Three hotel groups have asked us for a reception robot, and I want to build 50 a year for them. It stands in the lobby looking like a person. It greets guests, checks them in on a touchscreen (9 inch or bigger), reads their room card and leads them to the lift. It never has to pick up or carry anything. Keep it under 1.85 m tall and 30 kg, because two people have to lift it out of a van. It must pass an 800 mm doorway, and at floor level it should stay within a 600 mm circle so that trolleys get by.

It has to lead at 0.6 m/s or more on level, polished floors and cross lift sills up to 8 mm. It works an 8 hour shift on one charge; the software people reckon 55 W on average. It must not run into people or roll down the stairs. A stop button has to kill the drives while the screen stays alive, and staff must be able to push it aside when it's switched off. Guests will lean on it: allow for a hand pressing 100 N down on the screen, 50 N backwards on a corner of the screen, and 100 N down on an arm. Our technician should reach the battery and electronics without taking the body apart.

I'm aiming at 9,000 euros a robot for parts and outside work, and we can't sink six figures into tooling. We have an ordinary assembly workshop with machine tools, printers and a paint booth. Around us are the usual suppliers for castings, machining, sheet metal, composites, plastics moulding of every sort, springs, foam and circuit boards. Buy whatever is sensible to buy.

**Design reasoning**

**What a lobby does to a tall, light robot**

The shape is awkward: person-high, under 30 kg, on a base no wider than 600 mm. I budget 25 kg, but my tally of parts comes to 27.5. For the load cases I take 27.3 (268 N), a little less, since weight is what keeps the robot upright. I settle on 1,650 mm of height, about that of a smaller adult.

Nothing has to be carried, so head and arms stay fixed. Moving arms would add motors, pinch points and mass high up. The only driven axes are two wheels.

**Skin and skeleton**

The body could carry itself, or hang on a frame. A 3 mm plastic shell that also held the screen would creep and squeak under leaning guests. I put an aluminium mast inside. Two 20 mm slot profiles rise 698 mm from a base plate to a waist plate, and two more carry on to the shoulders. Four bent 9.5 mm rods brace the waist. Their feet spread 205 mm fore and aft, against the push on the screen. The slots take panels and shelves anywhere, without drilling.

The skin is a skirt, a torso, a head and two arms. Injection moulds for a skirt some 770 mm tall would eat the tooling budget at once. Glass-fibre lay-up needs little tooling but hours of handwork per shell. Rotomoulded PA6 gives seamless hollow shapes from simple split moulds, and the openings are routed afterwards. The process asks for an even 3 mm wall, round corners and draft; the lidar slot's floor and roof get 4 degrees. Nylon swells with moisture, so the shells are conditioned before routing. The skirt hangs from the waist alone, and four foam pads centre its hem.

**Staying upright on a 567 mm circle**

Two driven wheels and one castor would leave one side of the axle with nothing to stop a fall. I use two wheels on the middle line and four bought 75 mm castors, 189 mm from the axis. The castors swing out to about 251 mm inside a hem opening of 254 mm radius.

Six wheels on a rigid plate would lift the drive wheels off an uneven floor, so these are sprung. Each sits on a milled arm 115 mm long with a coil spring 70 mm from the pivot. The spring is pressed 8 mm at about 10.7 N/mm, or 86 N. That gives 86 × 70/115 = 52 N at the tyre, and the weight of wheel and arm brings it to about 74 N. The castors carry the other 120 N.

Independent arms would let the body roll on its springs, with the castors only 80 mm to each side. A flat bar screwed under both arms makes them one axle, so the tyres hold the robot up on their full 436 mm track. The wheels can drop 10 mm and rise 4 mm before rubber buffers stop them.

**Drive**

Gearmotors with worms would lock when off, and staff must push the robot. Bought 5.5 inch hub motors turn freely, need no gearbox and are rated 2 N m, 5 peak.

- Speed: 573 deg/s on a 70 mm radius is 0.7 m/s.
- Pulling away at 0.5 m/s²: 27.3 × 0.5 = 13.7 N, or 0.48 N m a wheel.
- Front castors at an 8 mm sill: 60 N on a 37.5 mm radius needs about 47 N, or 1.6 N m a wheel.
- Tyres at the same sill: at most half the robot's weight on each, 134 N × 32.5 mm = 4.4 N m for a moment, under the 5 peak.

The axle's flats are clamped in a notch under a steel cap, so the motor's reaction doesn't rest on friction alone.

**Seeing people and stairs**

A lidar looks out of a slot in the skirt, 175 mm above the floor, over more than the half-circle ahead. It times its pulses, because a triangulating scanner would be misled by the curved window. A depth camera above the waist covers what is higher. Two ultrasonic sensors look out under the hem at each end.

For stairs, four laser sensors look down from the slot's roof, the inner two at spots about 470 mm ahead of the axis. The front castors touch down 147 mm ahead of the axis, so the beams find a square edge 0.32 m before them. The driver brakes on its windings with 1 N m a wheel: 2/0.07 = 29 N, about 1.05 m/s². Stopping takes 0.7²/(2 × 1.05) + 0.7 × 0.04 = 0.26 m. Harder braking would lift the rear castors, at an estimated 1.3 m/s². Three more sensors look through the base plate for reversing, which is held to 0.2 m/s.

**A screen that people lean on**

The screen is a bought 10.1 inch panel. If it stood on the hands, it would load the arms, so it gets its own aluminium tube from the mast, 38.1 mm outside and 25.4 mm inside. The hands stay 7 mm clear. With 100 N on the bezel's front edge, 256 mm from the chest plate, the joint sees 25.6 N m. That puts about 400 N on each upper M4 screw, or 45 MPa. The leads run through the bore.

**Making fifty**

The flat plates are laser-cut 6061, tapped where screws enter. Brackets, trays and shelves are cut and bent from 5052 sheet. Both need no tooling. Swing arms and pivot forks are milled, because bushes and pins need reamed or close bores. Pins and posts are turned. Awkward shapes such as ledges, eye cups and the screen's back are printed in PA12. The long skirt hatch is thermoformed in ABS; the smaller hatches are printed too.

**Power and leads**

Eight hours at 55 W is 440 Wh. A 25.9 V, 20 Ah pack holds 518 Wh, and sits low behind the axle to balance the screen. The stop button breaks the coil circuit of the motors' relay and drops the driver's enable input; the computers have their own feed. The trunk of leads rises between the uprights and goes through the neck tube to the head. Motor leads stay on the chassis.

**Putting it together, and getting back in**

The chassis is built first. Apart from it, the lower mast gets its electronics, then skirt, torso, upper mast with head, and screen. The whole body goes onto the chassis with six screws from below. Afterwards, battery, power board, computers and fan are reached through the skirt's rear hatch, and motor driver, converters and lidar through one in its front. Each pivot pin draws out inboard, so once the roll bar and the spring post's lower buffer are off, a wheel comes out from below with its arm while the body stays on. Its lead must first be unplugged from the driver, through the front hatch or by hand through the base plate's notch; that is to be tried.

**Check against the brief**

- Height 1,650 mm, width about 625 mm over the elbows, hem and contact strip within a 567 mm circle, screen 10.1 inch: met. Room cards: a reader sits 14 mm behind the face of the waist ring; the hotels must name their card types, and its reach is to be tried with them.
- Mass: 25 kg budgeted, about 27.5 by tally, against 30. Not shown yet: the 2.5 kg left must also take the hub brakes; to be weighed with them.
- 0.7 m/s against 0.6: met. Eight hours: met with a new pack, 440 of 518 Wh, if the 55 W holds at the battery. Aged to 80% it gives 414 Wh, or 7.5 hours, so it must be replaced at 85% or bought larger.
- 8 mm sills: torque suffices going forward; grip is to be tested. Reversing over one needs more grip, so the robot should turn and drive out.
- Stairs: 0.26 m against 0.32 m on paper, and in reverse only an estimated 0.045 m against 0.08 m; to be tested on the darkest floor we can find. People: to be tested. Behind, it has only ultrasonics, and without a bumper the drives would go on pushing whoever the sensors miss, with 2 × 2/0.07 = 57 N at their rating. So a bought contact strip, 10 mm thick and 16 mm high, runs round the skirt 10 mm above the hem, clear of the sensors' beams, and opens the relay's coil circuit. From 0.7 m/s the robot still runs on 0.26 m, so its push on a shin is to be measured. Taken up in the strip's 10 mm, 27.3 × 0.7²/2 = 6.7 J means 670 N on a trapped leg: a deeper, softer bumper or a slower approach to people is needed. The elbows stand 33 mm farther out than the strip and the hands 8 mm, so it doesn't feel whom they touch. For that the controller must also drop the relay when the wheels stay behind their set speed for longer than a sill holds them up; this is still to be programmed and tried.
- Stop button: met, as it cuts relay and enable input but not the computers' feed. Pushing by hand: nothing locks the wheels, but the force isn't shown and must be measured. Staying put on a slope: missed. Switched off, it has no brake, so it must not be parked on a ramp. Each wheel needs a 1 N m brake inside its hub, since only 8 mm part it from its arm; a spring sets it when the robot is switched off or loses its battery, and a lever frees it for pushing. The stop button must leave it open, because on top of the driver's braking it would make 2.1 m/s² and lift the rear castors. The two hold 29 N, and a ramp of one in twelve asks 24 N at 29.5 kg; a hub motor with such a brake is still to be found.
- 100 N down on the screen: the tube joint's screws hold on paper. At the bezel's corner, 16 N m of twist brings them to about 70 MPa besides preload, against 640 MPa yield in class 8.8. Each upper upright stands on one M5 end screw, which sees about 100 × 0.271/2/0.010 = 1.4 kN; that joint and the printed back are to be tested. The robot doesn't tip: 100 × 0.134 = 13 N m ahead of the front castors, against 268 × 0.147 = 39 N m with its centre of mass over the axle.
- 50 N back on the screen's corner: missed when the wheels are blocked. Free, the robot rolls away, since its drives hold only 14 N. Blocked, with the rear castors touching 195 mm behind the axis, it tips at about 268 × 0.195/1.2 = 44 N, and sooner if they have swung forward.
- 100 N on an arm: at the fingertips this is 100 × 0.33 = 33 N m on three screws and a bond at the shoulder. To be tested. A bonded arm is also hard to replace.
- Access: met for the power board, computers and fan, the largest 150 × 120 mm, as the rear hatch leaves 388 mm between its ledges and is 164 to 238 mm wide. The battery, 165 × 140 × 72 mm, lies below it; its way out past the board's plugs is to be tried. The motor driver, converters and lidar sit ahead of the mast: with the rear hatch alone, the body would have to be unplugged and lifted off its six screws for them. A second hatch, in the skirt's front above the lidar slot, opens the way. It is 190 mm high, of which its ledges leave 150 mm free in the middle, and 176 to 200 mm wide, and the largest of the three, the driver, measures 150 × 97 mm. The driver's far screws lie 163 mm below the top of the lower ledge and about 200 mm behind it, so √(163² + 200²) = 258 mm away, within a forearm's length. The reach down to driver and lidar is to be tried.
- Cost: not costed. Before release, parts and outside work must be quoted against the 9,000 euros, and five rotomoulds and the hatch's forming tool against the tooling limit. Rotomoulding, laser-cut plate, printing and bought hub motors serve it.

The weakest point is a push at the shoulder. Sideways 268 × 0.218/1.19 = 49 N is the ceiling, and lean brings it down to an estimated 42 to 46 N. From behind, with the wheels blocked, 268 × 0.147/1.19 = 33 N tips it. Hem and contact strip at the full 600 mm would gain about 8% sideways; more needs ballast. The hotels must be told, but that keeps no child from under it. To hold 50 N here and at the screen's corner, the whole figure must shrink to about 1.2 m, with shoulders and screen no higher than 0.85 m and low ballast up to 29.5 kg (289 N). The tyres must move out until hem and contact strip together fill the 600 mm, and 75 mm omni wheels must replace the castors, with every line between neighbouring wheels at least 0.19 m from the axis. That makes 289 × 0.19/0.85 = 65 N, or 55 N if lean takes as large a share as it does now; at today's height it would be 46 N before any lean. The floor sensors must then look farther out, as the wheels reach nearer the edge and stopping takes 0.28 m. Still to be tried are the omni wheels on sills, the screen at that height and the packing of the electronics. The model below has neither this smaller figure, with its wheels and sensors, nor the brakes in the hubs, nor the softer bumper or slower approach yet; all three must be in before release.

design.py (build123d, millimetres) builds the pieces and their assembly, and ends with product, the parts list, where each made piece names the folder of its shop programs. Its other words: bodies: what moves as one, the first standing still; joins: how the copies of a body hold; joints: a tree, each at 0 in the pose drawn; holds_by: the pair that keeps a setting, or hand, or load; stops: copies that meet at the end of a range; rolls: how it runs on the floor; springs: their two ends; cables: drawn only; order: each copy with the way it comes from, and how far; show: about six seconds of the product at work; along: threaded on before the wire is fixed; yearly: how many are made in a year; spec: the ratings, loads, sizes and flows of such a product; drives: what moves each axis. Part 1 of 3:

FILE: design.py
"""Hotel reception robot: a painted humanoid shell on a differential-drive chassis. It faces -y."""

import math
from bisect import bisect
from functools import cache
from itertools import accumulate

from build123d import *


# ---------------------------------------------------------------- stock
WALL = 3.0
HEAVY, PLATE, SHEET, THIN, BOARD = 6.35, 4.76, 2.28, 1.52, 1.6
CLEAR = {3: 3.4, 4: 4.5, 5: 5.5}  # clearance holes, ISO 273 medium
BOND, LEDGE_BOND, LEAD_IN = 0.1, 0.2, 0.5  # glue lines; chamfer at the mouth of a fit
INSERT_D, INSERT_L = 4.0, 5.7  # M3 heat-set insert
RIVNUT_D, RIVNUT_L, RIVNUT_HEAD, RIVNUT_HEAD_D, RIVNUT_PILOT = 7.0, 15.0, 3.0, 10.0, 11.0  # M5 rivet nut; its spacer head is a dowel in the next shell

# ---------------------------------------------------------------- skin
# Rows: height, half width, front, back, y of the widest line, fullness in front and behind (0 is an ellipse).
SKIRT_ROWS = [
    (35, 269, -270, 268, -1, 0, 0), (76, 270, -273, 268, -2, 0, 0), (137, 260, -265, 256, -4, 0, 0),
    (209, 244, -251, 237, -7, 0, 0), (311, 223, -234, 212, -11, 0, 0), (413, 199, -214, 185, -14, 0, 0),
    (515, 176, -193, 158, -17, 0, 0), (607, 156, -175, 138, -18, 0, 0), (679, 144, -163, 126, -18, 0, 0),
    (750, 138, -156, 122, -15, 0, 0), (827, 136, -156, 123, -12, 0, 0)]
TORSO_ROWS = [
    (766, 138, -164, 125, -12, 0, 0), (817, 142, -168, 130, -11, 0, 0), (863, 147, -172, 133, -10, 0.03, 0.05),
    (919, 152, -174, 135, -9, 0.05, 0.12), (965, 159, -176, 138, -8, 0.1, 0.2), (1016, 173, -181, 143, -7, 0.15, 0.28),
    (1067, 187, -183, 148, -6, 0.15, 0.32), (1118, 207, -177, 153, -6, 0.03, 0.27), (1151, 231, -169, 155, -6, -0.22, 0.05),
    (1175, 255, -159, 154, -6, -0.42, -0.18), (1192, 263, -149, 148, -6, -0.48, -0.33), (1207, 253, -139, 136, -6, -0.46, -0.36),
    (1223, 224, -128, 124, -6, -0.38, -0.33), (1246, 179, -110, 107, -7, -0.25, -0.26), (1272, 134, -94, 90, -9, -0.2, -0.22),
    (1288, 94, -75, 71, -10, -0.1, -0.1), (1295, 61, -51, 46, -10, 0, 0)]
HEAD_ROWS = [
    (1315, 48, -96, 31, -29, 0, 0), (1328, 66, -123, 49, -27, 0, 0), (1343, 85, -134, 68, -20, -0.03, 0),
    (1359, 102, -137, 88, -12, -0.08, 0), (1384, 125, -139, 118, -3, -0.1, 0), (1430, 142, -141, 153, 7, -0.02, 0),
    (1476, 150, -146, 175, 13, 0.02, 0), (1517, 151, -149, 181, 16, 0.02, 0), (1558, 142, -139, 174, 17, 0, 0),
    (1596, 119, -116, 150, 17, 0, 0), (1626, 82, -75, 109, 17, 0, 0), (1644, 42, -30, 64, 17, 0, 0),
    (1650, 4, 13, 21, 17, 0, 0)]
# Swells and hollows: side (-1 front), x, height, half width, reach above, reach below, rise, crispness of the edge.
TORSO_RELIEF = [
    (-1, 0, 1264, 37, 41, 46, -6, 1),  # throat
    (1, 0, 1266, 28, 26, 34, -8, 1),  # nape
    (-1, 140, 1180, 85, 16, 34, 7, 1),  # ridge from the shoulder's tip across the chest
    (-1, 82, 1021, 61, 82, 37, 9, 1)]  # chest
FACE_RELIEF = [
    (-1, 0, 1408, 18, 29, 13, 14, 1),  # nose
    (-1, 0, 1387, 29, 9, 9, 3, 1),  # upper lip
    (-1, 0, 1372, 33, 11, 22, -11, 2),  # open smile
    (-1, 0, 1346, 31, 12, 13, 6, 1)]  # lower lip and chin
# The right arm in its own plane, shoulder to hand: outer edge (along, up), inner edge (along, up), half thickness.
ARM_ROWS = [
    (67, 288, 104, 278, 15), (41, 261, 114, 232, 30), (11, 205, 129, 177, 40), (-8, 152, 123, 135, 43),
    (-24, 97, 96, 96, 42), (-34, 42, 71, 62, 40), (-31, -5, 57, 43, 38), (-4, -35, 61, 32, 36),
    (56, -36, 84, 31, 35), (133, -19, 133, 39, 32), (201, -3, 192, 50, 29), (271, 21, 256, 65, 27),
    (330, 42, 306, 81, 29), (379, 60, 343, 106, 34), (406, 79, 377, 117, 32), (415, 94, 398, 116, 20),
    (412, 105, 409, 110, 4)]  # the hands stay 7 clear of the screen, which stands on the mast
ELBOW, FOREARM_HEADING = (-278, 63, 907), 33
ARM_VENT_D, ARM_VENT, ARM_ROUND_INSIDE = 6.0, (87, 210), 1.0  # in the saddle
ARM_SCREWS, ARM_SEAT, ARM_WASHER, ARM_WASHER_T = [(1146, 85), (1146, 97), (1125, 90)], 3.25, 15.0, 1.2  # height and bearing on the torso

HEM, HEM_ROUND, LIP_ROUND, LIP_ROUND_INSIDE = 46.0, 6.0, 3.0, 2.4
HEM_OPENING_R = 254.0
STRIP_R, STRIP_W, STRIP_T, STRIP_LEDS, STRIP_HOLE, STRIP_BEARING = 258.5, 5.0, 0.5, 48, 5.0, 75  # under the hem
STRIP_FEED = (STRIP_R * math.cos(math.radians(STRIP_BEARING)), STRIP_R * math.sin(math.radians(STRIP_BEARING)))
CONTACT_Z, CONTACT_H, CONTACT_T, CONTACT_X = 56.0, 16.0, 10.0, 54.0  # the contact strip round the skirt, over the sonars' beams; its lead enters behind, at x
SLOT_FLOOR, SLOT_ROOF, SLOT_END, SLOT_CORNER, SLOT_Y = 153.0, 196.0, -72.0, 3.5, -5.0
SLOT_MIDDLE, SLOT_LIP_R, SLOT_DRAFT = (SLOT_FLOOR + SLOT_ROOF) / 2, 250.0, 4.0
SLOT_BACK_R, SLIT_H, SLIT_BEARING, SLIT_CUTTER, SLIT_THROUGH = 194.0, 20.0, 60.0, 100.0, 2.0  # the lidar's slit in the slot's back wall
PANE_T, PANE_H, PANE_BEARING = 2.0, 28.0, 68.0  # the window over the slit keeps hands from the wheels
# Four floor sensors look down out of the slot's roof, at spots ahead of each castor and each tyre, 470 from the robot's axis.
PORT_BEARINGS, PORT_R, PORT_DIP, PORT_D, PORT_BORE = (-34, -10, 10, 34), 225.0, 38.0, 17.0, 13.0
HOLDER_D, HOLDER_L, HOLDER_PAD, HOLDER_PAD_R, HOLDER_PAD_T = 21.0, 22.0, (30, 34), 222.0, 3.0
WAIST = 812.0
WAIST_LINE = [(0, -31), (16, -31), (57, 0), (102, 0), (174, -43)]  # x and height over the waist; it dips round the ring
WAIST_ROUND, WAIST_GAP, WAIST_Y = 20.0, 1.0, -12.0
WAIST_OPENING, WAIST_OPENING_R = (162, 118), 12.0
WAIST_SCREWS = [(x, WAIST_Y + y) for x in (-74, 74) for y in (-76, 76)]
NECK_D, NECK_WALL = 164.5, 2.5
NECK_PLAY = 2.0  # the moulded torso stands clear of the mast's sleeve
HEAD_SEAT, HEAD_BORE = 1322.0, 44.0
HEAD_SCREWS = [(x * s, y) for x, y in ((34, -34), (28, 24)) for s in (-1, 1)]  # from the neck's axis
EYE_X, EYE_Z, EYE_HOLE, EYE_D, EYE_T, EYE_SINK = 64.5, 1446.0, 67.5, 64.0, 3.0, 3.8
EYE_BOARD_D, EYE_DEPTH, EYE_SCREW_R, EYE_PLUG_X, TOUCH_T = 76.0, 17.0, 34.0, 14.0, 5.0
SPEAKER_Z, SPEAKER_BEARING, GRILLE_D, GRILLE_PITCH, GRILLE_RINGS = 1544.0, 83.0, 2.5, 9.0, 4
BAFFLE_D, BAFFLE_DEPTH, SPEAKER_PITCH, SPEAKER_L = 86.0, 17.0, 42.0, 26.0
CAMERA_Y, CAMERA_Z, CAMERA_BEZEL, CAMERA = -188.0, 925.0, (180, 43, 17), (165, 30, 40)
CAMERA_OPENING, CAMERA_SCREW_X, CAMERA_FLOOR, CAMERA_RIM = (173, 38, 15), 22.5, 4.0, 10.0
RING_PROUD, RING_Z, RING_D, RING_BEAD = 1.5, 821.0, 63.0, 2.2
RING_HOLE, RING_DEPTH, READER_SCREW_X = 50.0, 14.0, 20.5
# Hatches: bottom, top, half width at the bottom and at the top, corner radius.
SKIRT_HATCH, BACK_HATCH, HEAD_HATCH = (298, 726, 119, 82, 7), (1001, 1180, 87, 123, 7), (1440, 1587, 98, 98, 15)
FRONT_HATCH = (252, 442, 100, 88, 7)  # in the skirt, over motor driver, converters and lidar
HATCH_GAP, HATCH_SINK, HATCH_SEAT = 1.0, 6.9, WALL + 0.2  # the hatches' screws lie flush and are painted
SKIRT_HATCH_LEAN = 12.0
LEDGE_T, LEDGE_IN, LEDGE_OUT, LEDGE_SHARE, HATCH_SCREW_IN = 4.0, 20.0, 13.0, 0.62, 11.0
VENT_Z, VENT_D, VENT_PITCH, VENT_RINGS = 646.0, 5.0, 8.5, 4
# Panel fittings on the back: height, thread, flange, lift of the flange, depth of the nut.
STOP, SWITCH, SOCKET = (1209, 12, 15, 0.12, 3.1), (213, 22, 30, 0.0, 3.42), (167, 16, 21, 0.0, 3.23)
STOP_L, SWITCH_L, SOCKET_L, FITTING_PLAY = 22.0, 28.0, 18.0, 0.5

# ---------------------------------------------------------------- screen
SCREEN_AT, SCREEN_TILT, SCREEN = (0, -268, 1126), 8.0, (319, 184)
BEZEL_T, BEZEL_LIP, BEZEL_CORNER, WINDOW, WINDOW_CORNER = 12.0, 3.0, 3.0, (223, 140), 2.5
BACK_T, BACK_WALL, HUMP, HUMP_H = 12.0, 2.4, (280, 153), 16.0
RIB_T, RIB_H, RIBS = 4.0, 13.0, 6  # ribs across the hump take a push on the screen's corner
PANEL, PANEL_T, PANEL_PLAY, PANEL_CORNER = (236, 153), 7.0, 0.4, 4.0
GASKET_T, GASKET_PRESSED = 3.0, 2.0
PICTURE = (217, 136)  # the gasket shows as a black rim round it
PANEL_BACK = -BEZEL_LIP - GASKET_PRESSED - PANEL_T
SCREEN_SCREWS, SCREEN_SCREW_HOLE, SCREEN_SCREW_SEAT, INSERT_HOLE_DEPTH = (300, 164), 3.9, 10.0, 8.0
MIC_X, MIC_D, MIC_SEAT, MIC_L = 128.0, 7.0, 6.6, 5.0
CONTROLLER_X, CONTROLLER, SOUND_BOARD = 85.0, (50, 80, 14), (40, 40, 6)  # left and right on the panel's back

# ---------------------------------------------------------------- chassis
CASTOR_H, CASTOR_D, CASTOR_W, CASTOR_TRAIL, CASTOR_PITCH, CASTOR_PLATE_T = 100.0, 75.0, 24.0, 24.0, 45.0, 3.5  # they mount an edge of 10
CASTOR_R, CASTOR_BEARINGS = 189.0, (-25, 25, -155, 155)  # from the front; the rollers swing just inside the hem
CASTORS = [(CASTOR_R * math.sin(a), -CASTOR_R * math.cos(a)) for a in map(math.radians, CASTOR_BEARINGS)]
CASTOR_SCREWS = [(x + a * CASTOR_PITCH / 2, y + b * CASTOR_PITCH / 2) for x, y in CASTORS for a in (-1, 1) for b in (-1, 1)]
DECK, DECK_R = CASTOR_H + PLATE, 240.0
# The skirt hangs from the waist alone. Four foam pads centre its hem, which is free to rise, fall and swell.
GUIDE_BEARINGS, GUIDE_R, GUIDE_W, GUIDE_DROP, GUIDE_PAD_H = range(45, 405, 90), 249.0, 30.0, 62.0, 28.0
GUIDE_SCREWS = [(DECK_R - 12, y) for y in (-9, 9)]
EARTH, LUG_T, LUG_REACH, LUG_H = (46.0, 6.0), 0.8, 8.0, 10.0
WHEEL_D, WHEEL_W, TRACK, AXLE_D, AXLE_FLATS, AXLE_L = 140.0, 46.0, 436.0, 15.0, 12.0, 56.0
SWING_X, SWING_W, SWING_L, PIVOT_Z, EYE_R = 176.0, 22.0, 115.0, 42.0, 11.0  # the pivot lies low: thrust changes a tyre's load by 0.37 of itself
SWING_RISE = WHEEL_D / 2 - PIVOT_Z
SPRING_ARM, BEAM_UNDER, BEAM_TOP, BEAM_HOLE = 70.0, -3.0, EYE_R, 12.0
SWING_DROOP, SWING_BUMP = 5.0, 2.0  # the wheels fall 10 and rise 4, and some 2 more into the buffers
# The roll bar makes one axle of both arms: the wheels rise and fall together, and hold the robot up sideways on their whole track.
ROLL_BAR, ROLL_BAR_ARM, ROLL_BAR_PITCH, ROLL_BAR_HOLE = (38.1, 9.525), 39.0, 22.0, 5.8
ROLL_BAR_L, ROLL_BAR_SCREWS = 2 * SWING_X + SWING_W, [(a * SWING_X, b * ROLL_BAR_PITCH / 2) for a in (-1, 1) for b in (-1, 1)]
CAP_L, CAP_PITCH, CAP_GAP, SWING_FILLET = 40.0, 26.0, 0.4, 3.3  # the axle screws are drawn to 2 N m
PIN_D, PIN_PLAY, BUSH_D, BUSH_L, BUSH_FLANGE = 10.0, 0.04, 12.0, 9.0, 1.0
PIN_HEAD, PIN_GROOVE, PIN_TIP = (14.0, 2.0), (8.0, 1.1), 2.5  # groove for DIN 6799 8
FORK_GAP, FORK_CHEEK, FORK_L, FORK_FLOOR, FORK_PITCH = SWING_W + 2 * BUSH_FLANGE + 0.4, 8.0, 34.0, 24.0, 22.0
FORK_PIN = CASTOR_H - PIVOT_Z
FORK_H = FORK_PIN + 10
FORK_W = FORK_GAP + 2 * FORK_CHEEK
PIN_SHANK, FORK_TAP, CAP_TAP, POST_TAP = FORK_W + 0.2, 9.0, 14.0, 10.0
FORK_SCREWS = [(a * (FORK_W - FORK_CHEEK) / 2, b * FORK_PITCH / 2) for a in (-1, 1) for b in (-1, 1)]
SPRING_D, SPRING_WIRE, SPRING_COILS, SPRING_FREE = 22.0, 2.5, 5.0, 55.0  # 74 N on each tyre; the castors bear the other 120
SPRING_FOOT = PIVOT_Z + BEAM_TOP
SPRING_FITTED = CASTOR_H - SPRING_FOOT
BUFFER_D, BUFFER_H, POST_D, POST_WASHER = 15.0, 8.0, 8.0, 12.0
DROOP_GAP, BUMP_GAP = (round((SPRING_ARM + BUFFER_D / 2) * math.tan(math.radians(angle)), 1) for angle in (SWING_DROOP, SWING_BUMP))
POST_COLLAR = SPRING_FITTED - BUMP_GAP - BUFFER_H
POST_L = CASTOR_H - PIVOT_Z - BEAM_UNDER + DROOP_GAP + BUFFER_H
BATTERY, BATTERY_Y, TRAY_H, STRAP_W, PAD_T, PAD_PRESSED = (165, 140, 72), 88.0, 22.0, 50.0, 6.0, 4.0
BATTERY_SCREWS = [(x, y) for x in (-96, 96) for y in (-15, 15)]
DRIVER, DRIVER_Y = (150, 97, 31), -72.0
DRIVER_SCREWS = [(x, y) for x in (-70, 70) for y in (-30, 30)]
DECK_WINDOWS = [(0, BATTERY_Y, 130, 90), (0, DRIVER_Y, 100, 56), (0, -155, 48, 50)]  # x, y, width, length: for air
IMU_SCREW_X, EAR_T = 21.0, 2.5
LIDAR_Y, LIDAR_W, LIDAR_H, LIDAR_PLANE, LIDAR_PITCH = -150.0, 56.0, 41.0, 31.0, 40.0  # it times its pulses, so that the curved window doesn't falsify its ranges
RISER_H, RISER_HALF, RISER_FOOT = SLOT_MIDDLE - LIDAR_PLANE - DECK, 31.0, 53.0
RISER_SCREWS = [(x, y) for x in (8 - RISER_FOOT, RISER_FOOT - 8) for y in (-17, 17)]
# Sensor brackets: length of the foot, way down the leg to the sensor, and the sensor's lean upward.
SONAR, FLOOR_SENSOR = (22.0, 71.0, 10.0), (22.0, -16.0, -60.0)
SONAR_X, SONAR_Y, SONAR_TOE_IN = 26.0, 228.0, 15.0  # the fans of a pair cross at the hem, and together cover 55 degrees to each side
FLOOR_R, FLOOR_BEARINGS, FLOOR_NOSE, FLOOR_TAIL = 194.0, (-122, 180, 122), 6.0, 12.0  # three floor sensors look through the deck, at spots behind all wheels
SENSOR_D, SENSOR_SEAT, SENSOR_L, SENSOR_BRACKET_W, SENSOR_RIM, SENSOR_PITCH, SENSOR_TOE = 16.0, 15.5, 14.0, 28.0, 12.0, 16.0, 7.0
SENSOR_FLANGE, SONAR_LEAD = (20.0, 2.0), (31.0, 191.0)  # a sonar's lead rises through a grommet in the deck here
SONAR_GROMMETS = [(a * SONAR_LEAD[0], b * SONAR_LEAD[1]) for a in (-1, 1) for b in (-1, 1)]

# ---------------------------------------------------------------- mast
MAST_Y, PROFILE, PROFILE_BORE, PROFILE_TAP = -10.0, 20.0, 4.2, 14.0
PROFILE_SLOT = [(3.1, 10), (3.1, 8.2), (5.5, 8.2), (5.5, 6.6), (2.6, 3.7)]  # half of a 6 mm slot
MAST_FRONT, MAST_BACK = MAST_Y - PROFILE / 2, MAST_Y + PROFILE / 2
LOWER_X, UPPER_X, WAIST_PLATE_TOP, SHOULDER = 70.0, 45.0, WAIST - WALL, 1231.0
LOWER_L, UPPER_L = WAIST_PLATE_TOP - HEAVY - DECK, SHOULDER - WAIST_PLATE_TOP
TIE_W = 2 * LOWER_X + PROFILE
STRUT_D, STRUT_END, STRUT_BEND, STRUT_REACH, STRUT_TOP_Y = 9.525, 25.0, 30.0, 96.0, 26.0  # four alike brace the waist plate from the deck
STRUT_BEARINGS = (-133, -47, 120, 60)  # from +x, the way from a strut's top to its foot
STRUT_TOPS = [(x, MAST_Y + y) for y in (-STRUT_TOP_Y, STRUT_TOP_Y) for x in (-LOWER_X, LOWER_X)]
STRUT_FEET = [(x + STRUT_REACH * math.cos(a), y + STRUT_REACH * math.sin(a)) for (x, y), a in zip(STRUT_TOPS, map(math.radians, STRUT_BEARINGS))]
CONVERTER, CONVERTER_Z, CONVERTER_PANEL_H, CONVERTER_X, CONVERTER_PITCH, CONVERTER_TIE = (52, 62, 24), 260.0, 100.0, 30.0, 76.0, 38.0
POWER_Z, POWER_BOARD, POWER_HOLES, POWER_TIES, STANDOFF_L = 355.0, (150, 120), (140, 110), (-72, 90), 10.0
PC_SHELF_Z, PC_SHELF_L, PC, PC_Y, PC_PITCH = 500.0, 124.0, (117, 112, 51), 68.0, 75.0  # VESA 75
FAN_SHELF_Z, FAN_SHELF_L, NAV, NAV_Y, NAV_PITCH = 600.0, 88.0, (100, 72, 30), 44.0, (86, 58)
SHELF_W, SHELF_FLANGE, SHELF_TIE = 124.0, 35.0, 23.0
LOOP_X, LOOP_W, LOOP_T, LOOP_REACH = 56.0, 10.0, 1.0, 18.0  # a tie on each shelf gathers the trunk
FAN, FAN_T, FAN_PITCH, CLINCH_HOLE, STANDOFF_D = 60.0, 15.0, 50.0, 5.4, 4.2
AMPLIFIER_Z = 930.0
TUBE_D, TUBE_BORE, TUBE_TAP = 38.1, 25.4, 9.0
TUBE_PCD = (TUBE_D + TUBE_BORE) / 2
TUBE_SCREWS = [(TUBE_PCD / 2 * math.cos(a), TUBE_PCD / 2 * math.sin(a)) for a in map(math.radians, range(45, 405, 90))]
SCREEN_TUBE_Z, SCREEN_TUBE_END, CHEST_HOLE, CHEST_TIE = 1120.0, -220.0, 50.0, 28.0
PLUG_SLOT, CLAMP_D, DRIVER_HOLE = (24, 13, 3), 42.0, 10.0  # the slot passes an HDMI plug
FLANGE_TOP = HEAD_SEAT - RIVNUT_HEAD
SCREEN_TUBE_L, NECK_TUBE_L = MAST_FRONT - PLATE - SCREEN_TUBE_END, FLANGE_TOP - SHOULDER - 2 * PLATE
SLEEVE_SCREWS = [(x, y) for x in (-48, 48) for y in (-48, 48)]
# Plugs of the power board: x and y on the board.
PLUGS = {
    "battery": (-50, -50), "drives": (-24, -50), "charger": (-67, -24), "frame": (-66, 15), "switch": (10, -50), "19 V in": (32, -50), "12 V in": (50, -50),
    "12 V out": (66, -32), **{f"sonar {k + 1}": (67, 12 * k - 15) for k in range(4)}, "front floor": (1, 32), "rear floor": (67, 38), "strip": (-67, 30), "contact": (-67, -4), "enable": (-6, -50),
    "link": (52, 52), "eyes": (37, 52), "touch": (22, 52), "navigator": (8, 52), "screen": (-7, 52), "amplifier": (-22, 52), "fan": (-37, 52), "stop": (-51, 52)}
TRUNK_Z = POWER_Z + POWER_TIES[1] - 12
GROMMET_HOLE, GROMMET_BORE, GROMMET_D, GROMMET_LIP = 19.0, 16.0, 23.0, 1.5
# Sockets of the bought units: place on the unit, the way they face, the mouth. The computers' face sideways, with 40 of room for a plug.
UP, DOWN, AHEAD, BEHIND, RIGHT, LEFT = (0, 0, 1), (0, 0, -1), (0, -1, 0), (0, 1, 0), (-1, 0, 0), (1, 0, 0)
USB, HDMI, RJ45, SMALL, LARGE = (12.5, 5.1), (14.0, 4.6), (11.9, 9.0), (5.6, 5.6), (7.6, 7.6)  # USB-A, HDMI-A, 8P8C; jacks and latched plugs
AMPLIFIER, IMU, DRIVER_EAR = (74, 52, 22), (32, 24, 14), 11.0
SOCKETS = {
    "battery": {"main": ((50, -50, BATTERY[2]), UP, LARGE)},
    "driver": {"enable": ((6, 22, DRIVER[2]), UP, SMALL), "supply": ((24, 22, DRIVER[2]), UP, LARGE), "bus": ((44, 22, DRIVER[2]), UP, SMALL),
               "right": ((DRIVER_EAR - DRIVER[0] / 2, 0, 18), RIGHT, LARGE), "left": ((DRIVER[0] / 2 - DRIVER_EAR, 0, 18), LEFT, LARGE)},
    "converter": {"in": ((-20, -CONVERTER[1] / 2, 16), AHEAD, SMALL), "out": ((18, CONVERTER[1] / 2, 16), BEHIND, SMALL)},
    "pc": {name: ((way[0] * PC[0] / 2, y, z), way, mouth) for name, way, y, z, mouth in (
        ("supply", LEFT, -44, 10, SMALL), ("video", LEFT, 0, 37, HDMI), ("screen", LEFT, 0, 20, USB), ("network", LEFT, 22, 25, RJ45),
        ("reader", RIGHT, 0, 18, USB), ("audio", RIGHT, 22, 30, SMALL))},
    "navigator": {name: ((way[0] * NAV[0] / 2, y, z), way, mouth) for name, way, y, z, mouth in (
        ("bus", LEFT, -25, 9, SMALL), ("lidar", LEFT, 6, 21, USB), ("network", LEFT, 24, 14, RJ45),
        ("supply", RIGHT, -25, 12, SMALL), ("link", RIGHT, 6, 18, SMALL), ("inertial", RIGHT, 23, 6, USB), ("camera", RIGHT, 23, 24, USB))},
    "amplifier": {name: ((x, way[1] * AMPLIFIER[1] / 2, 12), way, SMALL)
                  for name, x, way in (("supply", -22, AHEAD), ("audio", 0, AHEAD), ("right", 20, BEHIND), ("left", -20, BEHIND))},
    "inertial": {"usb": ((-8, -6, IMU[2]), UP, SMALL)}}

ON_TOP, HANGING = (Align.CENTER, Align.CENTER, Align.MIN), (Align.CENTER, Align.CENTER, Align.MAX)
SIDES = (-1, 1)  # right, left


# ================================================================ skin surfaces
def faired(rows, spans):
    """A cubic spline through each column of the rows, which lie spans apart; it is run through from 0 to 1."""
    knots = [0, *accumulate(spans)]
    rates = [[(v - u) / h for u, v in zip(a, b)] for a, b, h in zip(rows, rows[1:], spans)]
    slopes = [*rates, rates[-1]]
    for _ in range(30):
        for k in range(1, len(spans)):
            g, h = spans[k - 1], spans[k]
            slopes[k] = [(3 * (p * h + q * g) - h * a - g * b) / (2 * (g + h)) for p, q, a, b in zip(rates[k - 1], rates[k], slopes[k - 1], slopes[k + 1])]

    def row(s):
        k = min(max(bisect(knots, s * knots[-1]) - 1, 0), len(spans) - 1)
        h = spans[k]
        t = (s * knots[-1] - knots[k]) / h
        return [(1 - t) ** 2 * ((1 + 2 * t) * a + t * h * p) + t * t * ((3 - 2 * t) * b + (t - 1) * h * q)
                for a, b, p, q in zip(rows[k], rows[k + 1], slopes[k], slopes[k + 1])]
    return row


def upright_skin(rows, relief=()):
    """The surface through level rows: s runs up it, turn runs round it from the front."""
    row = faired(rows, [math.dist(a[:4], b[:4]) for a, b in zip(rows, rows[1:])])

    def point(s, turn):
        z, half, front, back, widest, full_front, full_back = row(s)
        ahead, across = math.cos(turn), math.sin(turn)
        share = 0.5 + ahead * (3 - ahead ** 2) / 4
        depth = share * (widest - front) * (1 + full_front * across ** 2) + (1 - share) * (back - widest) * (1 + full_back * across ** 2)
        x, y = half * across, widest - ahead * depth
        for side, x0, z0, wide, above, below, rise, crisp in relief:
            swell = sum(math.exp(-math.hypot((x - at) / wide, (z - z0) / (above if z > z0 else below)) ** (2 * crisp)) for at in {x0, -x0})
            y += side * rise * swell * max(-side * ahead, 0) ** 2
        return Vector(x, y, z)
    return point


def limb_skin(rows):
    """The surface through oval sections that stand on the XY plane."""
    row = faired(rows, [math.dist(a, b) for a, b in zip(rows, rows[1:])])

    def point(s, turn):
        u0, v0, u1, v1, half = row(s)
        share = (1 - math.sin(turn)) / 2
        return Vector(u0 + (u1 - u0) * share, v0 + (v1 - v0) * share, half * math.cos(turn))
    return point


SKIRT_SKIN, TORSO_SKIN = upright_skin(SKIRT_ROWS), upright_skin(TORSO_ROWS, TORSO_RELIEF)
HEAD_SKIN, ARM_SKIN = upright_skin(HEAD_ROWS, FACE_RELIEF), limb_skin(ARM_ROWS)


def outward(skin, s, turn, step=1e-4):
    return (skin(s, turn + step) - skin(s, turn - step)).cross(skin(s + step, turn) - skin(s - step, turn)).normalized()


def lofted(skin, inset, rings, around, crowd=0.0, bunch=1.0, seam=180):
    """The solid that lies inset within a skin. Crowd and bunch draw the sections' points together at the front and at the start."""
    sections = []
    for k in range(rings + 1):
        s = (k / rings) ** bunch
        turns = [u - crowd * math.sin(u) for u in (math.radians(seam + 360 * (j + 0.5) / around) for j in range(around))]
        points = [skin(s, turn) - outward(skin, s, turn) * inset for turn in turns]
        if k in (0, rings):
            axis = (skin(s, 0) - skin(s, math.pi)).cross(skin(s, math.pi / 2) - skin(s, -math.pi / 2)).normalized()
            level = sum(p.dot(axis) for p in points) / around
            points = [p + axis * (level - p.dot(axis)) for p in points]
        way = ((points[1] - points[-1]) * 8 - points[2] + points[-2]) / 12
        sections.append(Wire([Edge.make_spline([*points, points[0]], [way, way], parameters=list(range(around + 1)), scale=False)]))
    return Solid.make_loft(sections)


def spot(skin, z, x=0.0, back=True, bearing=None):
    """The plane that touches an upright skin at height z, at x or at a bearing from the front."""
    low, high = 0.0, 1.0
    for _ in range(30):
        s = (low + high) / 2
        low, high = (s, high) if skin(s, 0).Z < z else (low, s)
    turn = math.asin(x / skin(s, math.pi / 2).X) if bearing is None else math.radians(bearing)
    turn = math.pi - turn if back and bearing is None else turn
    normal = outward(skin, s, turn)
    return Plane(skin(s, turn), x_dir=Vector(0, 0, 1).cross(normal), z_dir=normal)


def facing_back(y, z, lean=0.0):
    return Plane((0, y, z), x_dir=(-1, 0, 0), z_dir=(0, math.cos(math.radians(lean)), math.sin(math.radians(lean))))


def facing_front(y, z, lean=0.0):
    return Plane((0, y, z), x_dir=(1, 0, 0), z_dir=(0, -math.cos(math.radians(lean)), math.sin(math.radians(lean))))


def rose(pitch, rings):
    """A centre and rings of six, twelve, eighteen ... places."""
    return [(0, 0), *((k * pitch * math.cos(math.tau * j / (6 * k)), k * pitch * math.sin(math.tau * j / (6 * k))) for k in range(1, rings + 1) for j in range(6 * k))]


def square(width, length=None):
    return [(a * width / 2, b * (length or width) / 2) for a in (-1, 1) for b in (-1, 1)]


def hatch_screws(skin, hatch, back=True):
    """The planes of a hatch's screws: the lower pair, then the upper."""
    bottom, top, wide_bottom, wide_top, _ = hatch
    return [spot(skin, z, side * (wide * LEDGE_SHARE - HATCH_SCREW_IN), back)
            for z, wide in ((bottom + HATCH_SCREW_IN, wide_bottom), (top - HATCH_SCREW_IN, wide_top)) for side in (-1, 1)]


HEADING = math.radians(FOREARM_HEADING)
RIGHT_ARM = Plane(ELBOW, x_dir=(math.sin(HEADING), -math.cos(HEADING), 0), z_dir=(-math.cos(HEADING), -math.sin(HEADING), 0))
LEFT_ARM = Plane((-ELBOW[0], *ELBOW[1:]), x_dir=(-math.sin(HEADING), -math.cos(HEADING), 0), z_dir=(-math.cos(HEADING), math.sin(HEADING), 0))
EYES = [spot(HEAD_SKIN, EYE_Z, side * EYE_X, back=False) for side in (-1, 1)]
ARM_SEATS = [spot(TORSO_SKIN, z, bearing=side * bearing) for side in (-1, 1) for z, bearing in ARM_SCREWS]
GRILLES = [spot(HEAD_SKIN, SPEAKER_Z, bearing=side * SPEAKER_BEARING) for side in (-1, 1)]
CROWN = Plane((0, HEAD_ROWS[-1][4], HEAD_ROWS[-1][0] - WALL - BOND))
PORT = facing_front(SLOT_Y - PORT_R, SLOT_ROOF + (PORT_R - SLOT_LIP_R) * math.tan(math.radians(SLOT_DRAFT)), -PORT_DIP)
PORT_TURNS = [Pos(0, SLOT_Y) * Rot(0, 0, bearing) * Pos(0, -SLOT_Y) for bearing in PORT_BEARINGS]
PORTS = [Plane(turn * PORT.location) for turn in PORT_TURNS]
STOP_PLANE, SWITCH_PLANE, SOCKET_PLANE = spot(TORSO_SKIN, STOP[0]), spot(SKIRT_SKIN, SWITCH[0]), spot(SKIRT_SKIN, SOCKET[0])
SCREEN_PLANE = facing_front(*SCREEN_AT[1:], SCREEN_TILT)
CAMERA_PLANE, RING_PLANE = facing_front(CAMERA_Y, CAMERA_Z), spot(TORSO_SKIN, RING_Z, back=False).offset(RING_PROUD)
SKIRT_HATCH_PLANE = facing_back(*tuple(spot(SKIRT_SKIN, sum(SKIRT_HATCH[:2]) / 2).origin)[1:], SKIRT_HATCH_LEAN)
VENT_PLANE = facing_back(spot(SKIRT_SKIN, VENT_Z).origin.Y, VENT_Z, SKIRT_HATCH_LEAN)
FRONT_HATCH_PLANE = facing_front(*tuple(spot(SKIRT_SKIN, sum(FRONT_HATCH[:2]) / 2, back=False).origin)[1:], SKIRT_HATCH_LEAN)
CONTACT_FEED = spot(SKIRT_SKIN, CONTACT_Z + CONTACT_H / 2, CONTACT_X)
BACK_HATCH_PLANE, HEAD_HATCH_PLANE = facing_back(60, sum(BACK_HATCH[:2]) / 2), facing_back(60, sum(HEAD_HATCH[:2]) / 2)
HATCH_SCREWS = [*hatch_screws(SKIRT_SKIN, SKIRT_HATCH), *hatch_screws(TORSO_SKIN, BACK_HATCH), *hatch_screws(HEAD_SKIN, HEAD_HATCH),
                *hatch_screws(SKIRT_SKIN, FRONT_HATCH, back=False)]


@cache
def skirt_loft(inset=0.0):
    return lofted(SKIRT_SKIN, inset, 24, 32)


@cache
def torso_loft(inset=0.0):
    return lofted(TORSO_SKIN, inset, 60, 56)


@cache
def head_loft(inset=0.0):
    return lofted(HEAD_SKIN, inset, 84, 48, crowd=0.6, bunch=1.25)


@cache
def arm_loft(inset=0.0):
    return lofted(ARM_SKIN, inset, 90, 20, seam=60)


def below_waist(rise, drop=0.0):
    """All that lies under the waist seam, moved up by rise; drop opens the seam beside its flat. Only the front has the dip."""
    with BuildPart() as block:
        for line, way in ((WAIST_LINE, 1), (WAIST_LINE[2:], -1)):
            half = [(x, WAIST + z - (drop if z else 0)) for x, z in line if x]
            with BuildSketch(Plane.XZ.offset(-WAIST_Y)) as profile:
                Polygon((400, 0), (400, half[-1][1]), *half[::-1], *((-x, z) for x, z in half if way > 0 or z < WAIST or x > line[0][0]), (-400, half[-1][1]), (-400, 0), align=None)
                fillet([v for v in profile.vertices() if abs(v.X) < 400], WAIST_ROUND)
                if rise:
                    offset(amount=rise, kind=Kind.INTERSECTION)
            extrude(amount=400 * way)
    return block.part


def lidar_groove(grow):
    """Its floor and roof are flat cones, so that the mould draws out of it."""
    slope, beyond = math.tan(math.radians(SLOT_DRAFT)), 300
    roof = [(r, (SLOT_ROOF - SLOT_FLOOR) / 2 + grow + (r - SLOT_LIP_R) * slope) for r in (beyond, SLOT_BACK_R - grow)]
    with BuildPart() as groove:
        with BuildSketch(Plane((0, SLOT_Y, SLOT_MIDDLE), x_dir=BEHIND, z_dir=LEFT)):
            Polygon(*roof, *((r, -z) for r, z in roof[::-1]), align=None)
        revolve(axis=Axis((0, SLOT_Y, 0), UP))
        split(bisect_by=Plane.XZ.offset(-SLOT_END - grow))
        fillet([edge for edge in groove.edges() if math.hypot((edge @ 0.5).X, (edge @ 0.5).Y - SLOT_Y) < beyond - 1], SLOT_CORNER + grow)
    return groove.part


def slit_arc():
    """The way that a disc cutter takes inside the slot's back wall."""
    radius, bearing = SLOT_BACK_R + SLIT_THROUGH - SLIT_CUTTER / 2, math.radians(SLIT_BEARING)
    return Edge.make_three_point_arc(*((radius * math.sin(a), SLOT_Y - radius * math.cos(a)) for a in (-bearing, 0, bearing)))


def lips(body, low, high):
    """The edges of a body's skin that lie between two heights."""
    skin = body.faces().sort_by(SortBy.AREA)[-1]
    return [edge for edge in skin.edges() if all(low < (edge @ end).Z < high for end in (0, 1))]


@cache
def skirt_body(inset=0.0):
    """The closed skirt as it leaves the mould, or the room within it."""
    with BuildPart() as body:
        add(skirt_loft(inset))
        split(bisect_by=Plane.XY.offset(HEM + inset))
        fillet(body.faces().sort_by(Axis.Z)[0].edges(), HEM_ROUND - inset)
        add(below_waist(-inset, WAIST_GAP), mode=Mode.INTERSECT)
        add(lidar_groove(inset), mode=Mode.SUBTRACT)
        for low, high in ((SLOT_FLOOR - 10, SLOT_ROOF + 10), (WAIST - 50, WAIST + 10)):
            fillet(lips(body, low, high), LIP_ROUND_INSIDE if inset else LIP_ROUND)
    return body.part


@cache
def torso_body(inset=0.0):
    with BuildPart() as body:
        add(torso_loft(inset))
        add(below_waist(inset), mode=Mode.SUBTRACT)
        fillet(lips(body, WAIST - 50, WAIST + 10), LIP_ROUND_INSIDE if inset else LIP_ROUND)
    return body.part


@cache
def head_body(inset=0.0):
    with BuildPart() as body:
        add(head_loft(inset))
        split(bisect_by=Plane.XY.offset(HEAD_SEAT + inset))
    return body.part


def shoulder_socket(inset=0.0):
    """The torso's side as the right arm meets it, in the arm's coordinates."""
    return RIGHT_ARM.location.inverse() * Pos(-2 * BOND, 0, -BOND) * torso_loft(-inset)


@cache
def arm_body(inset=0.0):
    with BuildPart() as body:
        add(arm_loft(inset))
        add(shoulder_socket(inset), mode=Mode.SUBTRACT)
        if inset:
            fillet(body.faces().sort_by(SortBy.AREA)[-2].edges(), ARM_ROUND_INSIDE)
    return body.part


def hatch_outline(skin, hatch, plane, gap=0.0):
    """A hatch's edge as seen square to a plane: level top and bottom, slanted sides, round corners."""
    bottom, top, wide_bottom, wide_top, corner = hatch
    lower, upper = ([tuple(plane.to_local_coords(spot(skin, z, x, plane.z_dir.Y > 0).offset(-WALL / 2).origin))[:2] for x in (wide, 0, -wide)]
                    for z, wide in ((bottom + gap, wide_bottom - gap), (top - gap, wide_top - gap)))
    with BuildSketch() as outline:
        with BuildLine():
            for a, b, c in (lower, upper):
                ThreePointArc(a, b, c) if abs(a[1] - b[1]) > 1 else Line(a, (c[0], a[1]))
            Line(lower[0], upper[0])
            Line(lower[2], upper[2])
        make_face()
        fillet(outline.vertices(), corner - gap)
    return outline.sketch


def waist_opening():
    with BuildSketch() as opening, Locations((0, WAIST_Y)):
        RectangleRounded(*WAIST_OPENING, WAIST_OPENING_R)
    return opening.sketch


# ================================================================ shells
def make_skirt():
    with BuildPart() as skirt:
        add(skirt_body())
        add(skirt_body(WALL), mode=Mode.SUBTRACT)
        with BuildSketch(Plane.XY.offset(HEM)):
            Circle(HEM_OPENING_R)
            with Locations(STRIP_FEED):
                Circle(STRIP_HOLE / 2)
        extrude(amount=2 * WALL, both=True, mode=Mode.SUBTRACT)
        with BuildSketch(Plane.XY.offset(SLOT_MIDDLE - SLIT_H / 2)):
            SlotArc(slit_arc(), SLIT_CUTTER)
        extrude(amount=SLIT_H, mode=Mode.SUBTRACT)
        with Locations(*PORTS):
            Hole(PORT_D / 2, PORT_D)
        with BuildSketch(Plane.XY.offset(WAIST)):
            add(waist_opening())
        extrude(amount=40, both=True, mode=Mode.SUBTRACT)
        with Locations(*((x, y, WAIST) for x, y in WAIST_SCREWS)):
            Hole(RIVNUT_PILOT / 2, 2 * WALL)
        extrude(SKIRT_HATCH_PLANE * hatch_outline(SKIRT_SKIN, SKIRT_HATCH, SKIRT_HATCH_PLANE), 60, SKIRT_HATCH_PLANE.z_dir, both=True, mode=Mode.SUBTRACT)
        extrude(FRONT_HATCH_PLANE * hatch_outline(SKIRT_SKIN, FRONT_HATCH, FRONT_HATCH_PLANE), 60, FRONT_HATCH_PLANE.z_dir, both=True, mode=Mode.SUBTRACT)
        with Locations(CONTACT_FEED):
            Hole(STRIP_HOLE / 2, 2 * WALL)
        for plane, fitting in ((SWITCH_PLANE, SWITCH), (SOCKET_PLANE, SOCKET)):
            with Locations(plane):
                Hole((fitting[1] + FITTING_PLAY) / 2, 2 * WALL)
    return skirt.part


def make_torso():
    with BuildPart() as torso:
        add(torso_body())
        add(torso_body(WALL), mode=Mode.SUBTRACT)
        with BuildSketch(Plane.XY.offset(WAIST)):
            add(waist_opening())
        extrude(amount=40, both=True, mode=Mode.SUBTRACT)
        with Locations(*((x, y, WAIST) for x, y in WAIST_SCREWS)):
            Hole(RIVNUT_D / 2, 2 * WALL)
        with Locations(*ARM_SEATS):
            Hole(RIVNUT_PILOT / 2, 2 * WALL)
        with Locations((0, MAST_Y, TORSO_ROWS[-1][0])):
            Hole(NECK_D / 2 + NECK_PLAY, 50)
        extrude(BACK_HATCH_PLANE * hatch_outline(TORSO_SKIN, BACK_HATCH, BACK_HATCH_PLANE), 150, BACK_HATCH_PLANE.z_dir, mode=Mode.SUBTRACT)
        with BuildSketch(CAMERA_PLANE):
            RectangleRounded(*CAMERA_OPENING)
        extrude(amount=-60, mode=Mode.SUBTRACT)
        with Locations(RING_PLANE):
            Hole(RING_HOLE / 2, RING_DEPTH)
        with Locations(facing_front(CAMERA_Y, SCREEN_TUBE_Z)):
            Hole(CHEST_HOLE / 2, 30)
        with Locations(STOP_PLANE):
            Hole((STOP[1] + FITTING_PLAY) / 2, 2 * WALL)
    return torso.part


def make_head():
    with BuildPart() as head:
        add(head_body())
        add(head_body(WALL), mode=Mode.SUBTRACT)
        with BuildSketch(Plane((0, MAST_Y, HEAD_SEAT))):
            Circle(HEAD_BORE / 2)
            with Locations(*HEAD_SCREWS):
                Circle(RIVNUT_D / 2)
        extrude(amount=2 * WALL, both=True, mode=Mode.SUBTRACT)
        extrude(HEAD_HATCH_PLANE * hatch_outline(HEAD_SKIN, HEAD_HATCH, HEAD_HATCH_PLANE), 150, HEAD_HATCH_PLANE.z_dir, mode=Mode.SUBTRACT)
        with Locations(*EYES):
            Hole(EYE_HOLE / 2, EYE_DEPTH)
        with Locations(*GRILLES), Locations(*rose(GRILLE_PITCH, GRILLE_RINGS)):
            Hole(GRILLE_D / 2, 4 * WALL)
    return head.part


@cache
def make_right_arm():
    with BuildPart() as arm:
        add(arm_body())
        add(arm_body(WALL), mode=Mode.SUBTRACT)
        with Locations(arm_vent()):
            Hole(ARM_VENT_D / 2, 2 * WALL)
        with Locations(*arm_nuts()):
            Hole(RIVNUT_D / 2, 2 * WALL)
    return arm.part


def arm_nuts():
    """The seats of the rivet nuts in the right arm's saddle."""
    return [Plane(RIGHT_ARM.location.inverse() * seat.location) for seat in ARM_SEATS[:len(ARM_SCREWS)]]


def arm_vent():
    """Where the mould's vent leaves the right arm."""
    point, normal = min(arm_body().find_intersection_points(Axis((*ARM_VENT, -100), (0, 0, 1))), key=lambda hit: hit[0].Z)
    return Plane(point, z_dir=normal if normal.Z < 0 else -normal)


def make_left_arm():
    with BuildPart() as arm:
        add(make_right_arm())
        mirror(about=Plane.XY, mode=Mode.REPLACE)
    return arm.part


def hatch_cover(loft, outline, plane, screws, vents=()):
    """A panel of the skin with countersunk holes."""
    with BuildPart() as cover:
        extrude(plane * outline, 160, plane.z_dir)
        add(loft(), mode=Mode.INTERSECT)
        add(loft(WALL), mode=Mode.SUBTRACT)
        with Locations(*screws):
            CounterSinkHole(CLEAR[3] / 2, HATCH_SINK / 2, 2 * WALL, 90)
        if vents:
            with Locations(VENT_PLANE), Locations(*vents):
                Hole(VENT_D / 2, 4 * WALL)
    return cover.part


def make_skirt_hatch():
    outline = hatch_outline(SKIRT_SKIN, SKIRT_HATCH, SKIRT_HATCH_PLANE, HATCH_GAP)
    with BuildPart() as hatch:
        add(SKIRT_HATCH_PLANE.location.inverse() * hatch_cover(skirt_loft, outline, SKIRT_HATCH_PLANE.offset(-60), HATCH_SCREWS[:4], rose(VENT_PITCH, VENT_RINGS)))
    return hatch.part


def make_back_hatch():
    return hatch_cover(torso_loft, hatch_outline(TORSO_SKIN, BACK_HATCH, BACK_HATCH_PLANE, HATCH_GAP), BACK_HATCH_PLANE, HATCH_SCREWS[4:8])


def make_head_hatch():
    return hatch_cover(head_loft, hatch_outline(HEAD_SKIN, HEAD_HATCH, HEAD_HATCH_PLANE, HATCH_GAP), HEAD_HATCH_PLANE, HATCH_SCREWS[8:12])


def make_front_hatch():
    return hatch_cover(skirt_loft, hatch_outline(SKIRT_SKIN, FRONT_HATCH, FRONT_HATCH_PLANE, HATCH_GAP), FRONT_HATCH_PLANE.offset(-60), HATCH_SCREWS[12:])


def ledge(loft, hatch, upper, screws):
    """A strip behind a hatch's lower or upper edge, with two bosses for inserts. Screwed to its hatch, which places it, it is bedded on the wall in adhesive"""
    middle = hatch[upper] + (LEDGE_IN - LEDGE_OUT) / 2 * (-1 if upper else 1)
    way = math.copysign(1, screws[0].z_dir.Y)
    with BuildPart() as strip:
        with BuildSketch(facing_back(40, middle) if way > 0 else facing_front(-40, middle)):
            RectangleRounded(2 * LEDGE_SHARE * hatch[2 + upper], LEDGE_IN + LEDGE_OUT, 5)
        extrude(amount=250)
        add(Pos(0, -way * LEDGE_BOND, 0) * loft(WALL), mode=Mode.INTERSECT)
        add(Pos(0, -way * (LEDGE_BOND + LEDGE_T), 0) * loft(WALL), mode=Mode.SUBTRACT)
        with Locations(*(screw.offset(-HATCH_SEAT) for screw in screws)):
            Cylinder(5, INSERT_L + 2.5, align=HANGING)
        with Locations(*screws):
            Hole(INSERT_D / 2, 15)
    return strip.part


def make_skirt_lower_ledge():
    return ledge(skirt_loft, SKIRT_HATCH, 0, HATCH_SCREWS[0:2])


def make_skirt_upper_ledge():
    return ledge(skirt_loft, SKIRT_HATCH, 1, HATCH_SCREWS[2:4])


def make_back_lower_ledge():
    return ledge(torso_loft, BACK_HATCH, 0, HATCH_SCREWS[4:6])


def make_back_upper_ledge():
    return ledge(torso_loft, BACK_HATCH, 1, HATCH_SCREWS[6:8])


def make_head_lower_ledge():
    return ledge(head_loft, HEAD_HATCH, 0, HATCH_SCREWS[8:10])


def make_head_upper_ledge():
    return ledge(head_loft, HEAD_HATCH, 1, HATCH_SCREWS[10:12])


def make_front_lower_ledge():
    return ledge(skirt_loft, FRONT_HATCH, 0, HATCH_SCREWS[12:14])


def make_front_upper_ledge():
    return ledge(skirt_loft, FRONT_HATCH, 1, HATCH_SCREWS[14:16])


# ================================================================ fittings of the shells
NECK_FOOT = Pos(0, MAST_Y, SHOULDER + PLATE)


def make_neck_sleeve():
    with BuildPart() as sleeve:
        Cylinder(NECK_D / 2, 130, align=ON_TOP)
        with Locations((0, 0, WALL)):
            Cylinder(NECK_D / 2 - NECK_WALL, 130, align=ON_TOP, mode=Mode.SUBTRACT)
        Hole(58, 2 * WALL)
        with Locations(*SLEEVE_SCREWS):
            Hole(CLEAR[4] / 2, 2 * WALL)
        add(NECK_FOOT.inverse() * Pos(0, 0, -1) * head_loft(), mode=Mode.SUBTRACT)
    return sleeve.part


@cache
def make_right_eye_cup():
    """Its spigot fills the hole flush with the face, and its flange bears on the wall all round."""
    to_eye = EYES[0].location.inverse()
    with BuildPart() as flange:
        Cylinder(EYE_BOARD_D / 2, EYE_DEPTH, align=HANGING)
        add(Pos(0, 0, -BOND) * to_eye * head_loft(WALL), mode=Mode.INTERSECT)
    with BuildPart() as cup:
        Cylinder(EYE_HOLE / 2 - 2 * BOND, EYE_DEPTH + 2 * WALL)
        add(to_eye * head_loft(), mode=Mode.INTERSECT)
        add(flange.part)
        Hole(EYE_D / 2 - 1.4)
        Hole(EYE_D / 2 + 2 * BOND, EYE_SINK + EYE_T)
        with Locations((-EYE_SCREW_R, 0, -EYE_DEPTH), (EYE_SCREW_R, 0, -EYE_DEPTH)):
            Hole(0.85, 6)
    return cup.part


def make_left_eye_cup():
    with BuildPart() as cup:
        add(make_right_eye_cup())
        mirror(about=Plane.YZ, mode=Mode.REPLACE)
    return cup.part


def make_lidar_window():
    """Passes infrared, and looks black"""
    with BuildPart() as pane:
        with BuildSketch(Plane.XZ), Locations((SLOT_BACK_R + BOND, 0)):
            Rectangle(PANE_T, PANE_H, align=(Align.MIN, Align.CENTER))
        revolve(axis=Axis.Z, revolution_arc=2 * PANE_BEARING)
    return pane.part

def make_floor_sensor_holder():
    """Bonded on the inside of the slot's roof. Its spigot fills the hole, and aims it"""
    with BuildPart() as spigot:
        with Locations(PORT):
            Cylinder(PORT_D / 2 - LEDGE_BOND, 2 * HOLDER_L)
        add(lidar_groove(0), mode=Mode.SUBTRACT)
    with BuildPart() as holder:
        with BuildSketch(Plane((0, SLOT_Y - HOLDER_PAD_R, PORT.origin.Z))):
            RectangleRounded(*HOLDER_PAD, 6)
        extrude(amount=WALL + HOLDER_PAD_T)
        with Locations(PORT):
            Cylinder(HOLDER_D / 2, 2 * HOLDER_L)
        add(lidar_groove(WALL + BOND), mode=Mode.SUBTRACT)
        add(spigot.part)
        with Locations(PORT.offset(-HOLDER_L)):
            Hole(PORT_BORE / 2)
            Hole(SENSOR_SEAT / 2, FLOOR_NOSE + 0.5)
    return holder.part


def make_eye_window():
    with BuildPart() as window:
        Cylinder(EYE_D / 2, EYE_T, align=ON_TOP)
    return window.part


def make_eye_board():
    with BuildPart() as board:
        Cylinder(EYE_BOARD_D / 2, BOARD, align=ON_TOP)
        with Locations((-EYE_SCREW_R, 0), (EYE_SCREW_R, 0)):
            Hole(1.35)
    return board.part


@cache
def make_right_baffle():
    """Seals the speaker to the wall behind its grille"""
    with BuildPart() as baffle:
        Cylinder(BAFFLE_D / 2, BAFFLE_DEPTH, align=HANGING)
        Cylinder(BAFFLE_D / 2 - 5, BAFFLE_DEPTH - WALL, align=HANGING, mode=Mode.SUBTRACT)
        add(Pos(0, 0, -BOND) * GRILLES[0].location.inverse() * head_loft(WALL), mode=Mode.INTERSECT)
        with Locations(*((x, y, -BAFFLE_DEPTH) for x, y in square(SPEAKER_PITCH))):
            Cylinder(3.5, 8.5, align=ON_TOP)
            Hole(1.15)
        Hole(23.5)
    return baffle.part


def make_left_baffle():
    with BuildPart() as baffle:
        add(make_right_baffle())
        mirror(about=Plane.YZ, mode=Mode.REPLACE)
    return baffle.part


def make_camera_bezel():
    width, height, depth = CAMERA
    with BuildPart() as bezel:
        with BuildSketch():
            RectangleRounded(*CAMERA_BEZEL)
        extrude(amount=-60)
        fillet(bezel.faces().sort_by(Axis.Z)[-1].edges(), 2)
        add(Pos(0, 0, BOND) * CAMERA_PLANE.location.inverse() * torso_loft(), mode=Mode.SUBTRACT)
        with BuildSketch(Plane.XY.offset(-1 - CAMERA_FLOOR)):
            RectangleRounded(*(size - 2 * LEDGE_BOND for size in CAMERA_OPENING))
        extrude(amount=-(depth + CAMERA_RIM))
        with BuildSketch():
            RectangleRounded(width + 0.8, height + 0.8, 12)
        extrude(amount=-(depth + 1), mode=Mode.SUBTRACT)
        with BuildSketch(Plane.XY.offset(-depth - 1 - CAMERA_FLOOR)):
            RectangleRounded(width - 10, height, 10)
        extrude(amount=-2 * CAMERA_RIM, mode=Mode.SUBTRACT)
        Hole(9)
        with Locations((-CAMERA_SCREW_X, 0), (CAMERA_SCREW_X, 0)):
            Hole(CLEAR[3] / 2)
    return bezel.part


def make_reader_cover():
    """The ring at the waist."""
    with BuildPart() as cover:
        Cylinder(RING_D / 2, 12, align=HANGING)
        add(Pos(0, 0, BOND) * RING_PLANE.location.inverse() * torso_loft(), mode=Mode.SUBTRACT)
        with BuildSketch(Plane.XZ), Locations((RING_D / 2 - RING_BEAD - 0.3, 0)):
            Circle(RING_BEAD)
            split(bisect_by=Plane.XZ, keep=Keep.BOTTOM)
        revolve(axis=Axis.Z)
        Cylinder(RING_HOLE / 2 - 2 * BOND, RING_DEPTH, align=HANGING)
        with Locations((0, 0, -RING_DEPTH)):
            Hole(16, RING_DEPTH - 2.5)
            with Locations((-READER_SCREW_X, 0), (READER_SCREW_X, 0)):
                Hole(0.85, 6)
    return cover.part


def make_screen_bezel():
    with BuildPart() as bezel:
        with BuildSketch():
            RectangleRounded(*SCREEN, BEZEL_CORNER)
            RectangleRounded(*WINDOW, WINDOW_CORNER, mode=Mode.SUBTRACT)
        extrude(amount=-BEZEL_T)
        extrude(Pos(0, 0, -BEZEL_LIP) * panel_pocket(), -BEZEL_T, mode=Mode.SUBTRACT)
        with Locations(*((x, y, -BEZEL_T) for x, y in square(*SCREEN_SCREWS))):
            Hole(INSERT_D / 2, INSERT_HOLE_DEPTH)
    return bezel.part


def panel_pocket():
    with BuildSketch() as pocket:
        RectangleRounded(PANEL[0] + 2 * PANEL_PLAY, PANEL[1] + 2 * PANEL_PLAY, PANEL_CORNER + PANEL_PLAY)
    return pocket.sketch


def make_screen_gasket():
    with BuildPart() as gasket:
        with BuildSketch():
            RectangleRounded(*PANEL, PANEL_CORNER)
            RectangleRounded(*PICTURE, 1, mode=Mode.SUBTRACT)
        extrude(amount=GASKET_T)
    return gasket.part


def make_screen_back():
    seam, floor = -BEZEL_T, -BEZEL_T - BACK_T
    tube_end = SCREEN_PLANE.location.inverse() * facing_front(SCREEN_TUBE_END, SCREEN_TUBE_Z).location
    with BuildPart() as ribs:
        with BuildSketch(Plane.XY.offset(floor)):
            RectangleRounded(HUMP[0] - BACK_WALL, HUMP[1] - BACK_WALL, 15)
        extrude(amount=1 - HUMP_H, taper=30)
        with BuildSketch(Plane.XY.offset(floor - HUMP_H)), PolarLocations(0, RIBS, angular_range=180):
            Rectangle(SCREEN[0], RIB_T)
        extrude(amount=RIB_H, mode=Mode.INTERSECT)
    with BuildPart() as back:
        for inset, mode in ((0, Mode.ADD), (BACK_WALL, Mode.SUBTRACT)):
            with BuildSketch(Plane.XY.offset(seam)):
                RectangleRounded(SCREEN[0] - 2 * inset, SCREEN[1] - 2 * inset, BEZEL_CORNER)
            extrude(amount=inset - BACK_T, mode=mode)
            with BuildSketch(Plane.XY.offset(floor + inset)):
                RectangleRounded(HUMP[0] - 2 * inset, HUMP[1] - 2 * inset, 16 - inset)
            extrude(amount=-HUMP_H, taper=30, mode=mode)
        add(ribs.part)
        with Locations(*((x, y, floor) for x, y in square(*SCREEN_SCREWS))):
            Cylinder(6, BACK_T, align=ON_TOP)
            Hole(3.6, BACK_T - SCREEN_SCREW_SEAT)
            Hole(SCREEN_SCREW_HOLE / 2)
        with Locations(*((x, y, floor - HUMP_H + 1) for x, y in square(PANEL[0] - 24, PANEL[1] - 40))):  # posts that press the panel on its gasket
            Cylinder(4, HUMP_H - floor - 1 + PANEL_BACK, align=ON_TOP)
        with Locations(tube_end):
            Cylinder(CLAMP_D / 2 + 5, 21, align=ON_TOP)
            with Locations((0, 0, PLATE)):
                Cylinder(CLAMP_D / 2 + 0.5, 30, align=ON_TOP, mode=Mode.SUBTRACT)
        extrude(tube_end * tube_holes(slot=True), 2 * PLATE, both=True, mode=Mode.SUBTRACT)
        with Locations(*MICS):
            with Locations((0, 0, MIC_L / 2 - 0.5)):
                Box(MIC_D + 4, BACK_T - BACK_WALL, MIC_L + 1)
            Cylinder(MIC_SEAT / 2, MIC_L, align=ON_TOP, mode=Mode.SUBTRACT)
            Hole(1, 2 * BACK_WALL)
    return back.part


# ================================================================ chassis
def deck_holes():
    """The base plate's tapped holes: thread, x, y."""
    m4 = [*CASTOR_SCREWS, *((x, BATTERY_Y + y) for x, y in BATTERY_SCREWS),
          *((x, DRIVER_Y + y) for x, y in DRIVER_SCREWS), *((x, LIDAR_Y + y) for x, y in RISER_SCREWS), EARTH,
          *(tuple((guide * Pos(x, y)).position)[:2] for guide in GUIDES for x, y in GUIDE_SCREWS)]
    m3 = [(-IMU_SCREW_X, 0), (IMU_SCREW_X, 0), *(tuple(place.position)[:2] for place in SENSOR_SCREWS)]
    return [*((4, x, y) for x, y in m4), *((3, x, y) for x, y in m3)]
